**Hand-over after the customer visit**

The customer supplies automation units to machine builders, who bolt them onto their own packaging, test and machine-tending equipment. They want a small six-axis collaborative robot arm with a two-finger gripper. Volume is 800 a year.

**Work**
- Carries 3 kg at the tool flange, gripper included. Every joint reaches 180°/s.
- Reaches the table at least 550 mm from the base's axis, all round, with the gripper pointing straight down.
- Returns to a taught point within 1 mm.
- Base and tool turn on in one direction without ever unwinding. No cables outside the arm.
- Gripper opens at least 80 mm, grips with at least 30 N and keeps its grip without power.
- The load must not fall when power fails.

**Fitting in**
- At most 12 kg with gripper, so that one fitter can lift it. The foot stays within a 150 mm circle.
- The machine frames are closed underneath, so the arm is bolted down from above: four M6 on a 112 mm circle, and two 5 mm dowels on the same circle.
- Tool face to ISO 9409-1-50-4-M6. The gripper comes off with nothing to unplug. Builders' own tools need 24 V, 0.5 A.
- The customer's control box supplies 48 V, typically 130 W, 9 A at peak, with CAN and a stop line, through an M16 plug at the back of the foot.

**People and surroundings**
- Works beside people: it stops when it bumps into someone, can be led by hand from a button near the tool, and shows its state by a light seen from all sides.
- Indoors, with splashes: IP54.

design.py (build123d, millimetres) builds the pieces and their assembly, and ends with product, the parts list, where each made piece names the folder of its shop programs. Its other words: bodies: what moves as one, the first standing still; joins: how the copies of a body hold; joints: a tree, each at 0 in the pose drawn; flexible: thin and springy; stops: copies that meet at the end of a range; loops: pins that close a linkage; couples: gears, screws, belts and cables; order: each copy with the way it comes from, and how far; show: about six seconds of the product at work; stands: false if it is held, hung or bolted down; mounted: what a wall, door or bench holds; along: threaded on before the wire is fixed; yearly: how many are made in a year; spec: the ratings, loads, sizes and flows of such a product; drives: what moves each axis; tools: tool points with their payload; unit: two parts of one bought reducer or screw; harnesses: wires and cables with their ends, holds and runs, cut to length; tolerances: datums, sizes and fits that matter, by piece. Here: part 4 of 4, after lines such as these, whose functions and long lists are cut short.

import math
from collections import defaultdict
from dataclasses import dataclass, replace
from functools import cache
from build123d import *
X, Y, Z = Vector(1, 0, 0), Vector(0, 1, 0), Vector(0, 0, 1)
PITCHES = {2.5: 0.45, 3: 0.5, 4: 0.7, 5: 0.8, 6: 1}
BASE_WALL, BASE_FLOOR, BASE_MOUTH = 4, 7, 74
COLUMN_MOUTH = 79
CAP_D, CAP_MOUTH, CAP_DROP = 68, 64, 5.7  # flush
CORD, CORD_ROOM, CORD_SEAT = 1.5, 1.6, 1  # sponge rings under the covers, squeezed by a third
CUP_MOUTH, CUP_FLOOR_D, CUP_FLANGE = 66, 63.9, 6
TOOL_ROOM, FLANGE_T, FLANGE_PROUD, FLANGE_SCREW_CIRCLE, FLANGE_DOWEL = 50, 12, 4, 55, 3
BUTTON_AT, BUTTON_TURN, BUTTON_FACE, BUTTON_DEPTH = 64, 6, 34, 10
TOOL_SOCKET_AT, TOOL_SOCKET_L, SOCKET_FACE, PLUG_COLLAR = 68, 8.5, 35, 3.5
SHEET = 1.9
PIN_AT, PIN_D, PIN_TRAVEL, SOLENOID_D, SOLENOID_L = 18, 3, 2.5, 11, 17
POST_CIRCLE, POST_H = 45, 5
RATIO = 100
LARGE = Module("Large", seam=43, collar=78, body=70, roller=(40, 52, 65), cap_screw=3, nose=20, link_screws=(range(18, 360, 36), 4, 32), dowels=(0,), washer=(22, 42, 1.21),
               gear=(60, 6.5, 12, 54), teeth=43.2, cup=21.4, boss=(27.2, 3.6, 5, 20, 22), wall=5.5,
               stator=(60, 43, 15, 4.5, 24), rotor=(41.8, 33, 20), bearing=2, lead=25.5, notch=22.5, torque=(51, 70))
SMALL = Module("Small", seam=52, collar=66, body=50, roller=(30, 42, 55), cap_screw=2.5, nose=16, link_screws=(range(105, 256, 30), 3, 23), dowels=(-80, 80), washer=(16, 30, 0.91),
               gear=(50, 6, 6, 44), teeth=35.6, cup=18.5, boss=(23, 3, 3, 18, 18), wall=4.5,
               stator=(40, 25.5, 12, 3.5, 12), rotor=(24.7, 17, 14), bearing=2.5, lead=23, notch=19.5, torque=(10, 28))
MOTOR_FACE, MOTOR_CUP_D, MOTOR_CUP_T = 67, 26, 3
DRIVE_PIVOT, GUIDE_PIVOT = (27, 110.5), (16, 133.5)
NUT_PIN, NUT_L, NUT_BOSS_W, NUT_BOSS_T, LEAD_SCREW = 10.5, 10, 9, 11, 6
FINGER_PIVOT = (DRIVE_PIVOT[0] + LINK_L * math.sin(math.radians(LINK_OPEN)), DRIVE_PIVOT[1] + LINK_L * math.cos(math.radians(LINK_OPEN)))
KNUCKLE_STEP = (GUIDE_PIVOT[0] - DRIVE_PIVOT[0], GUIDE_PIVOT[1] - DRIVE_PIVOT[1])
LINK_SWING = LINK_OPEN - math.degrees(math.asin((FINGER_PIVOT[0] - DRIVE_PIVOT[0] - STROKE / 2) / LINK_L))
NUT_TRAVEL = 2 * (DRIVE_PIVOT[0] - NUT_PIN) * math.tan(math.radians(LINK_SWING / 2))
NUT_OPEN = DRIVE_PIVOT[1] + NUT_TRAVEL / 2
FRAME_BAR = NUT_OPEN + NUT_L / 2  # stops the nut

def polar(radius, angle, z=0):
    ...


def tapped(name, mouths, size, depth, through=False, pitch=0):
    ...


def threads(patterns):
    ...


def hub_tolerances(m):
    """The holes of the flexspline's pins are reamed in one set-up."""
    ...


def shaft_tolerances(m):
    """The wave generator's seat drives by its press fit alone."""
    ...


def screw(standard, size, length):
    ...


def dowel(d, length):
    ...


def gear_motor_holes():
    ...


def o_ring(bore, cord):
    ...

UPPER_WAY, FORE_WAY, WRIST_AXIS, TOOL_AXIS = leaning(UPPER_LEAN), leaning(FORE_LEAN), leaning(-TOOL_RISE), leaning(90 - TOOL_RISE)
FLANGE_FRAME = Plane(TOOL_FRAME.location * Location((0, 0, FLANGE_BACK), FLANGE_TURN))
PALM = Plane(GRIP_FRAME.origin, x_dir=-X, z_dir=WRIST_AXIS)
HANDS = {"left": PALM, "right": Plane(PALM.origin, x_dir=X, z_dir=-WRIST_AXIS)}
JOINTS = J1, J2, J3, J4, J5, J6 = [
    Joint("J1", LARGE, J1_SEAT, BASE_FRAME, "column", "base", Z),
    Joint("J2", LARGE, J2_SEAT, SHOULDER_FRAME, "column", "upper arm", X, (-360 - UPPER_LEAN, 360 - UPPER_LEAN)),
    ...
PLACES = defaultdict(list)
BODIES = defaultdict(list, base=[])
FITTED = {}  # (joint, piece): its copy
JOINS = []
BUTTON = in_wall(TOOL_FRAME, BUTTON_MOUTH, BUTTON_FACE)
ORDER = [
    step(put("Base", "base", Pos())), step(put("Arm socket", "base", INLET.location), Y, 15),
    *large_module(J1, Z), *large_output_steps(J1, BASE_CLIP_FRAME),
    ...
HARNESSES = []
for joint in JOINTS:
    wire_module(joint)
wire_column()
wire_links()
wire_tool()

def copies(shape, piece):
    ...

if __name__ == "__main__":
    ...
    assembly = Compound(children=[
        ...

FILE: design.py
        *copies(screw("ISO7380", 2.5, 16), "Button screw M2.5x16"),  # Button screw M2.5x16
        *copies(screw("ISO7380", 2.5, 4), "Button screw M2.5x4"),  # Button screw M2.5x4
        *copies(screw("ISO4762", 5, 14), "Screw M5x14"),  # Screw M5x14
        *copies(screw("ISO7380", 3, 8), "Button screw M3x8"),  # Button screw M3x8
        *copies(screw("ISO4762", 2.5, 5), "Screw M2.5x5"),  # Screw M2.5x5
        *copies(screw("ISO4762", 4, 20), "Screw M4x20"),  # Screw M4x20
        *copies(screw("ISO10642", 3, 8), "Sunk screw M3x8"),  # Sunk screw M3x8
        *copies(screw("ISO7380", 2.5, 8), "Button screw M2.5x8"),  # Button screw M2.5x8
        *copies(screw("ISO4762", 3, 16), "Screw M3x16"),  # Screw M3x16
        *copies(screw("ISO4762", 3, 10), "Screw M3x10"),  # Screw M3x10
        *copies(screw("ISO4762", 3, 8), "Screw M3x8"),  # Screw M3x8
        *copies(screw("ISO4762", 6, 12), "Screw M6x12"),  # Screw M6x12
        *copies(screw("ISO4762", 2.5, 6), "Screw M2.5x6"),  # Screw M2.5x6
        *copies(screw("ISO7380", 4, 16), "Button screw M4x16"),  # Button screw M4x16
        *copies(o_ring(74, 1), "O-ring 74x1"),  # O-ring 74x1
        *copies(dowel(2.5, 16), "Dowel 2.5x16"),  # Dowel 2.5x16
        *copies(dowel(3, 8), "Dowel 3x8"),  # Dowel 3x8
        *copies(dowel(6, 16), "Dowel 6x16"),  # Dowel 6x16
        *copies(dowel(3, 14), "Dowel 3x14"),  # Dowel 3x14
        *copies(dowel(4, 14), "Dowel 4x14"),  # Dowel 4x14
        *copies(dowel(4, 26), "Dowel 4x26"),  # Dowel 4x26
        *copies(dowel(4, 20), "Dowel 4x20"),  # Dowel 4x20
        *copies(o_ring(79, 1.5), "Sponge ring 79x1.5"),  # Sponge ring 79x1.5
        *copies(o_ring(64, 1.5), "Sponge ring 64x1.5"),  # Sponge ring 64x1.5
        *copies(o_ring(66, 1.5), "Sponge ring 66x1.5"),  # Sponge ring 66x1.5
        *copies(o_ring(74, 1.5), "Sponge ring 74x1.5"),  # Sponge ring 74x1.5
    ])


# ================================================================ product
def made(material, finish, *names):
    return {name: {"folder": name.lower().replace(" ", "_"), "material": material, "finish": finish} for name in names}


def both(*pieces):
    return [f"{m.name} {piece}" for piece in pieces for m in (LARGE, SMALL)]


def unit(name, parts):
    """A bought unit; parts gives material, finish, grams and threads of each of its pieces."""
    return {piece: {"bought": name, **dict(zip(("material", "finish", "grams", "threads"), facts))} for piece, facts in parts.items()}


def male(d, pitch, z0, z1):
    return [{"male": True, "d": d, "pitch": pitch, "from": [0, 0, z0], "to": [0, 0, z1]}]


def hinge(name, on, moves, at, axis, **more):
    return {"name": name, "type": "hinge", "on": on, "moves": moves, "at": list(at), "axis": list(axis), **more}


def slide(*where, **more):
    return {**hinge(*where, **more), "type": "slide"}


def arm_axis(j):
    """J1's module rides on the link that it turns."""
    on, moves = (j.output, j.holder) if j is J1 else (j.holder, j.output)
    return hinge(j.name, on, moves, j.seat.origin, j.axis, **({"range": list(j.limits)} if j.limits else {}))


def finger_joints(hand):
    at, up = HANDS[hand].from_local_coords, HANDS[hand].z_dir
    return [hinge(hand + " drive", "tool", hand + " driving link", at(DRIVE_PIVOT), up), hinge(hand + " guide", "tool", hand + " guiding link", at(GUIDE_PIVOT), up),
            hinge(hand + " knuckle", hand + " driving link", hand + " finger", at(FINGER_PIVOT), up)]


STEEL, WHITE_PAINT, WHITE_PLASTIC, GREY, RED = "alloy steel 42CrMo4", "#f1f0f2 paint", "#f1f0f2 plastic", "#a7b1bb rubber", "#d3262c anodised aluminium"
BEARING_STEEL, BRASS = "bearing steel 100Cr6", "brass C360"
SHUT = 360 * NUT_TRAVEL / PITCHES[LEAD_SCREW]  # turn of the lead screw from open to shut
STANDARDS = {"Screw": "ISO4762", "Button screw": "ISO7380", "Sunk screw": "ISO10642", "Dowel": "ISO2338", "O-ring": "ORING"}

product = {
    "name": "Lebai LM3 six-axis collaborative robot arm with LMG-90 gripper",
    "yearly": 800,
    "pieces": {
        **made("aluminium A356", WHITE_PAINT, "Base", "Column", "Shoulder knuckle", "Elbow housing", "Forearm root", "Forearm end", "Wrist housing"),
        **made("aluminium 6063-T6", WHITE_PAINT, "Upper arm tube", "Forearm tube"),
        **made("aluminium 6061-T6", WHITE_PAINT, "Tool section", "Gripper sleeve"),
        **made("aluminium 6061-T6", "aluminium", "Tool flange", "Gripper adapter", "Motor cup", "Contact holder", "Gripper frame",
               *both("housing", "bearing cap", "bearing carrier", "rear plate", "lead tube")),
        **made("aluminium 7075-T6", "aluminium", *both("output hub", "output flange", "motor shaft", "cable tube")),
        **made("aluminium 6061-T6", RED, "Driving link", "Guiding link", "Finger"),
        **made("aluminium 5052-H32", "aluminium", "Base plate", "Slip ring bracket"),
        **made("mild steel S235", "zinc steel", *both("magnetic screen")),
        **made("steel C45", "blackened steel", "Brake wheel"),
        **made("stainless steel 304", "stainless steel", "Clutch disc", "Bearing retainer", "Tie post", "Cable guard"),
        **made("stainless spring steel 301", "stainless steel", *both("washer ring")),
        **made("phosphor bronze", "bronze", "Gripper nut"),
        **made("PC-ABS", WHITE_PLASTIC, "Arm cap", "Wrist cap", "Top ring", "Top disc", "Gripper cover"),
        **made("PC", "#d9dde2 plastic", "Light diffuser"),
        **made("silicone", GREY, "Base ring", "Column band", "Joint band", "Upper arm band", "Forearm band"),
        **made("silicone", "#d8d8da rubber", "Finger pad"),
        **made("foam", "black rubber", "Wrist seal", "Upper arm cable guide", "Forearm cable guide"),  # closed-cell EPDM
        **made("FR4", "green plastic", "Drive board", "Light board", "Tool board", "Gripper board"),
        **{piece: {"bought": f"{STANDARDS[kind]} {size}"} for piece in PLACES for kind, _, size in [piece.rpartition(" ")] if kind in STANDARDS},
        "Tapping screw": {"bought": "TAPPING 2.2x9.5"},
        "Ball bearing inner ring": {"bought": "BEARING 6802"},
        "Ball bearing outer ring": {"bought": "BEARING 6802"},
        **unit("strain wave reducer, high-torque cup set 17, 100 to 1, hollow, 51 N m average, 70 N m peak, 143 N m momentary",
               {"Large circular spline": ("ductile iron", "steel", 60), "Large flexspline": (STEEL, "steel", 30), "Large wave generator": (BEARING_STEEL, "steel", 48)}),
        **unit("strain wave reducer, high-torque cup set 14, 100 to 1, hollow, 10 N m rated, 36 N m peak, 70 N m momentary",
               {"Small circular spline": ("ductile iron", "steel", 42), "Small flexspline": (STEEL, "steel", 18), "Small wave generator": (BEARING_STEEL, "steel", 30)}),
        **unit("preloaded crossed roller bearing 4010, 40 x 65 x 10, ring widths graded within 0.02",
               {"Large roller bearing outer ring": (BEARING_STEEL, "steel", 93), "Large roller bearing inner ring": (BEARING_STEEL, "steel", 67)}),
        **unit("preloaded crossed roller bearing 3010, 30 x 55 x 10, ring widths graded within 0.02",
               {"Small roller bearing outer ring": (BEARING_STEEL, "steel", 71), "Small roller bearing inner ring": (BEARING_STEEL, "steel", 49)}),
        **unit("frameless torque motor 60 x 15 with thermistor, 48 V, 0.75 N m, 5.5 A, 3000 rpm, 2 N m peak",
               {"Large stator": ("steel DC01", "steel", 139), "Large stator windings": ("copper", "copper", 47), "Large magnet rotor": ("steel C45", "steel", 62)}),
        **unit("frameless torque motor 40 x 12 with thermistor, 48 V, 0.15 N m, 1.5 A, 3000 rpm, 0.45 N m peak",
               {"Small stator": ("steel DC01", "steel", 62), "Small stator windings": ("copper", "copper", 18), "Small magnet rotor": ("steel C45", "steel", 24)}),
        **unit("rotary lip seal 45 x 52 x 4, NBR", {"Large lip seal": ("rubber NBR", "black rubber", 2)}),
        **unit("rotary lip seal 35 x 42 x 4, NBR", {"Small lip seal": ("rubber NBR", "black rubber", 1.5)}),
        **unit("rotary lip seal 11 x 17 x 4, NBR", {"Tube seal": ("rubber NBR", "black rubber", 0.6)}),
        **unit("wave spring washer 21 x 23.8 for bearing preload, 1.8 free", {"Wave spring": ("spring steel", "blackened steel", 0.3)}),
        **unit("crest-to-crest wave spring 15.3 x 20, 5.3 free, 80 N at 1.5", {"Large brake spring": ("spring steel", "steel", 0.7)}),
        **unit("crest-to-crest wave spring 15.3 x 20, 5.3 free, 25 N at 1.5", {"Small brake spring": ("spring steel", "steel", 0.5)}),
        **unit("hardened shim ring 15 x 20 x 0.5", {"Brake shim": ("spring steel", "steel", 0.5)}),
        **unit("dry friction lining 18 x 26 x 0.5, resin bonded, friction 0.4", {"Brake lining": ("bakelite", "dark grey plastic", 0.13)}),
        "Circlip": {"bought": "shaft circlip DIN 471 15 x 1, groove 14.3 x 1.1", "material": "spring steel", "finish": "blackened steel", "grams": 0.7, "flexible": True},
        **{f"Sponge ring {mouth}x{CORD}": {"bought": f"closed-cell sponge cord ring {mouth} x {CORD}", "material": "foam", "finish": "black rubber", "grams": 0.2}
           for mouth in (CAP_MOUTH, CUP_MOUTH, BASE_MOUTH, COLUMN_MOUTH)},
        **unit("magnetic encoder ring 19 x 26 x 1.5, bonded NdFeB, four sine poles on its face, on hub", {"Motor encoder ring": ("NdFeB", "dark grey plastic", 3)}),
        **unit("magnetic encoder ring 11 x 17 x 2, NdFeB N48H, magnetised across", {"Output encoder ring": ("NdFeB", "nickel", 2)}),
        **unit("tubular pull solenoid 11 x 19 with return spring, 48 V 1.5 W, 2.5 mm stroke",
               {"Brake solenoid": ("mild steel S235", "zinc steel", 8, male(6, 0.5, SHEET, 0)), "Brake pin": ("stainless steel 420", "steel", 1.2)}),
        **unit("capsule slip ring 12.5 x 20, 12 ways, 240 V 2 A, with potted AWG28 leads",
               {"Slip ring stator": ("PBT-GF30", "black plastic", 4), "Slip ring rotor": ("PBT-GF30", "black plastic", 1.5)}),
        **unit("capsule slip ring 12.5 x 28, 18 ways, 240 V 2 A, with potted AWG28 leads",
               {"Long slip ring stator": ("PBT-GF30", "black plastic", 5.5), "Long slip ring rotor": ("PBT-GF30", "black plastic", 2)}),
        **unit("nylon P-clip 4 mm, 6.4 wide, for M2.5", {"P-clip": ("PA6", "black plastic", 0.2)}),
        **unit("sealed contact target 16 mm, four gilt rings, 30 V 2 A, with leads", {"Contact target": ("PBT-GF30", "black plastic", 2)}),
        **unit("spring pin connector 16 mm, four pins 2.5 proud when free, 30 V 2 A, with leads", {"Contact block": ("PBT-GF30", "black plastic", 1.5)}),

        **unit("hexagon standoff M2.5 x 5, male and female", {"Standoff": (BRASS, "brass", 0.8, male(2.5, 0.45, 0, -5) + threads([tapped("bore", [(Z * POST_H, -Z)], 2.5, 4.2)]))}),
        **unit("M16 panel plug, 19 pins, 60 V 3 A, with leads", {"Arm socket": (BRASS, "nickel", 22, male(16, 1.5, 0, -10))}),
        **unit("M8 panel socket, female, 8 ways, 30 V 1.5 A", {"Tool socket": (BRASS, "nickel", 4, male(10, 0.75, 0, -TOOL_SOCKET_L) + threads([tapped("coupling", [(Z * PLUG_COLLAR, -Z)], 8, 6, pitch=1)]))}),
        **unit("M8 panel plug, 4 pins, 30 V 3 A", {"Gripper socket": (BRASS, "nickel", 6, male(8, 0.5, 0, -5))}),
        **unit("momentary push button 12 mm, flush, 24 V 50 mA",
               {"Button body": ("stainless steel 304", "stainless steel", 6, male(12, 0.75, 0, -BUTTON_DEPTH)), "Button cap": ("PC", WHITE_PLASTIC, 0.5)}),
        **unit("conductive foam pad 12 x 9, self-adhesive", {"Touch pad": ("foam", "grey rubber", 0.2)}),
        **unit("splashproof loudspeaker 32 x 14, 8 ohm 1 W", {"Loudspeaker": ("ABS", "black plastic", 4)}),
        **unit("splashproof electret microphone 6 x 2.7", {"Microphone": ("aluminium 5052-H32", "black plastic", 0.3)}),
        **unit("planetary gear motor 22 mm with encoder and M6 lead screw, 24 V 0.23 A, 400 rpm, 0.07 N m",
               {"Gripper motor": ("mild steel S235", "steel", 75, threads(gear_motor_holes())),
                "Lead screw": ("stainless steel 304", "stainless steel", 12, male(LEAD_SCREW, 1, MOTOR_FACE + 5, FRAME_BAR))}),
        **unit("sintered bronze bush 3 x 5 x 4", {"Bush": ("sintered bronze", "bronze", 0.4)}),
    },
    "bodies": dict(BODIES),
    "joins": JOINS,
    "tolerances": {f"{m.name} {piece}": bands(m) for piece, bands in (("output hub", hub_tolerances), ("motor shaft", shaft_tolerances)) for m in (LARGE, SMALL)},
    "joints": [
        *map(arm_axis, JOINTS),
        hinge("gripper", "tool", "lead screw", PALM.origin, TOOL_AXIS, range=[0, SHUT]),
        *[hinge(j.name + " rotor", j.holder, j.name + " rotor", j.seat.origin, -Z if j is J1 else j.axis) for j in JOINTS],
        *[hinge(j.name + " slip clutch", j.name + " rotor", j.name + " brake wheel", j.seat.origin, j.axis,
                holds_by=[FITTED[j.name, "Clutch disc"], FITTED[j.name, "Brake lining"]]) for j in JOINTS],
        *[slide(j.name + " brake", j.holder, j.name + " brake pin", j.case.from_local_coords((0, PIN_AT, j.m.screen_z)), j.link.z_dir, range=[0, PIN_TRAVEL],
                holds_by=[FITTED[j.name, "Brake solenoid"], FITTED[j.name, "Brake pin"]]) for j in JOINTS],
        slide("gripper nut", "tool", "gripper nut", PALM.from_local_coords((0, NUT_OPEN)), TOOL_AXIS),
        *finger_joints("left"), *finger_joints("right"),
        slide("teach button", "tool", "button", BUTTON.origin, -BUTTON.z_dir, range=[0, 1.5], holds_by=["Button body-1", "Button cap-1"]),
    ],
    "stops": [
        *[{"joint": j.name + " brake", "at": at, "between": [FITTED[j.name, "Brake pin"], FITTED[j.name, "Brake solenoid"]]} for j in JOINTS for at in (0, PIN_TRAVEL)],
        {"joint": "gripper", "at": SHUT, "between": ["Finger pad-1", "Finger pad-2"]},
        {"joint": "teach button", "at": 1.5, "between": ["Button cap-1", "Button body-1"]},
    ],
    "loops": [loop for hand, palm in HANDS.items() for loop in (
        {"between": [hand + " guiding link", hand + " finger"], "at": list(palm.from_local_coords(Vector(FINGER_PIVOT) + KNUCKLE_STEP)), "axis": list(palm.z_dir)},
        {"between": [hand + " driving link", "gripper nut"], "type": "slot", "at": list(palm.from_local_coords((NUT_PIN, NUT_OPEN))), "axis": list(palm.z_dir),
         "along": list(palm.from_local_coords(polar(1, -LINK_SWING / 2)) - palm.origin)})],
    "couples": [
        *[{"follows": j.name + " rotor", "drive": j.name, "ratio": -RATIO, "between": [FITTED[j.name, "wave generator"], FITTED[j.name, "flexspline"]], "unit": True} for j in JOINTS],
        {"follows": "gripper nut", "drive": "gripper", "ratio": -PITCHES[LEAD_SCREW] / 360, "between": ["Gripper nut-1", "Lead screw-1"]},
    ],
    "drives": [
        *[{"joint": j.name, "by": [FITTED[j.name, "stator"], FITTED[j.name, "magnet rotor"]], "rated": j.m.torque[0], "peak": j.m.torque[1], "speed": 180, "brake": True} for j in JOINTS],
        {"joint": "gripper", "by": ["Gripper motor-1", "Lead screw-1"], "rated": 0.07, "peak": 0.13, "speed": 2400},  # the greased screw locks itself, so the 35 N of a grip at peak current stay
    ],
    # The 3 kg include the gripper. The other 2.4 kg, held between its pads, ask 8.7 N m of J4 and 7.7 of J5.
    "tools": [{"on": "Tool flange-1", "at": list(FLANGE_FRAME.offset(FLANGE_T).origin), "payload_kg": 3}],
    "harnesses": HARNESSES,
    "order": ORDER,
    "show": [
        {"move": {"J1": -30, "J2": 15, "J3": -30, "J4": 107, "J6": 90}, "seconds": 1.2},
        {"move": {"gripper": 0.6 * SHUT}, "seconds": 1.4},
        {"move": {"J1": 15, "J2": -20, "J3": -15, "J4": 37, "J5": 60, "J6": 0}, "seconds": 1.1},
        {"move": {"J1": 60, "J2": 5, "J3": -12, "J4": 99, "J5": 0, "J6": -180}, "seconds": 1.2},
        {"move": {"gripper": 0}, "seconds": 1.4},
        {"move": {j.name: 0 for j in JOINTS}, "seconds": 1.2},
    ],
    "stands": False,
    "mounted": ["Base-1"],
    "spec": {"grams": 10200, "volts": 48, "watts": 130, "ip": 54},
}
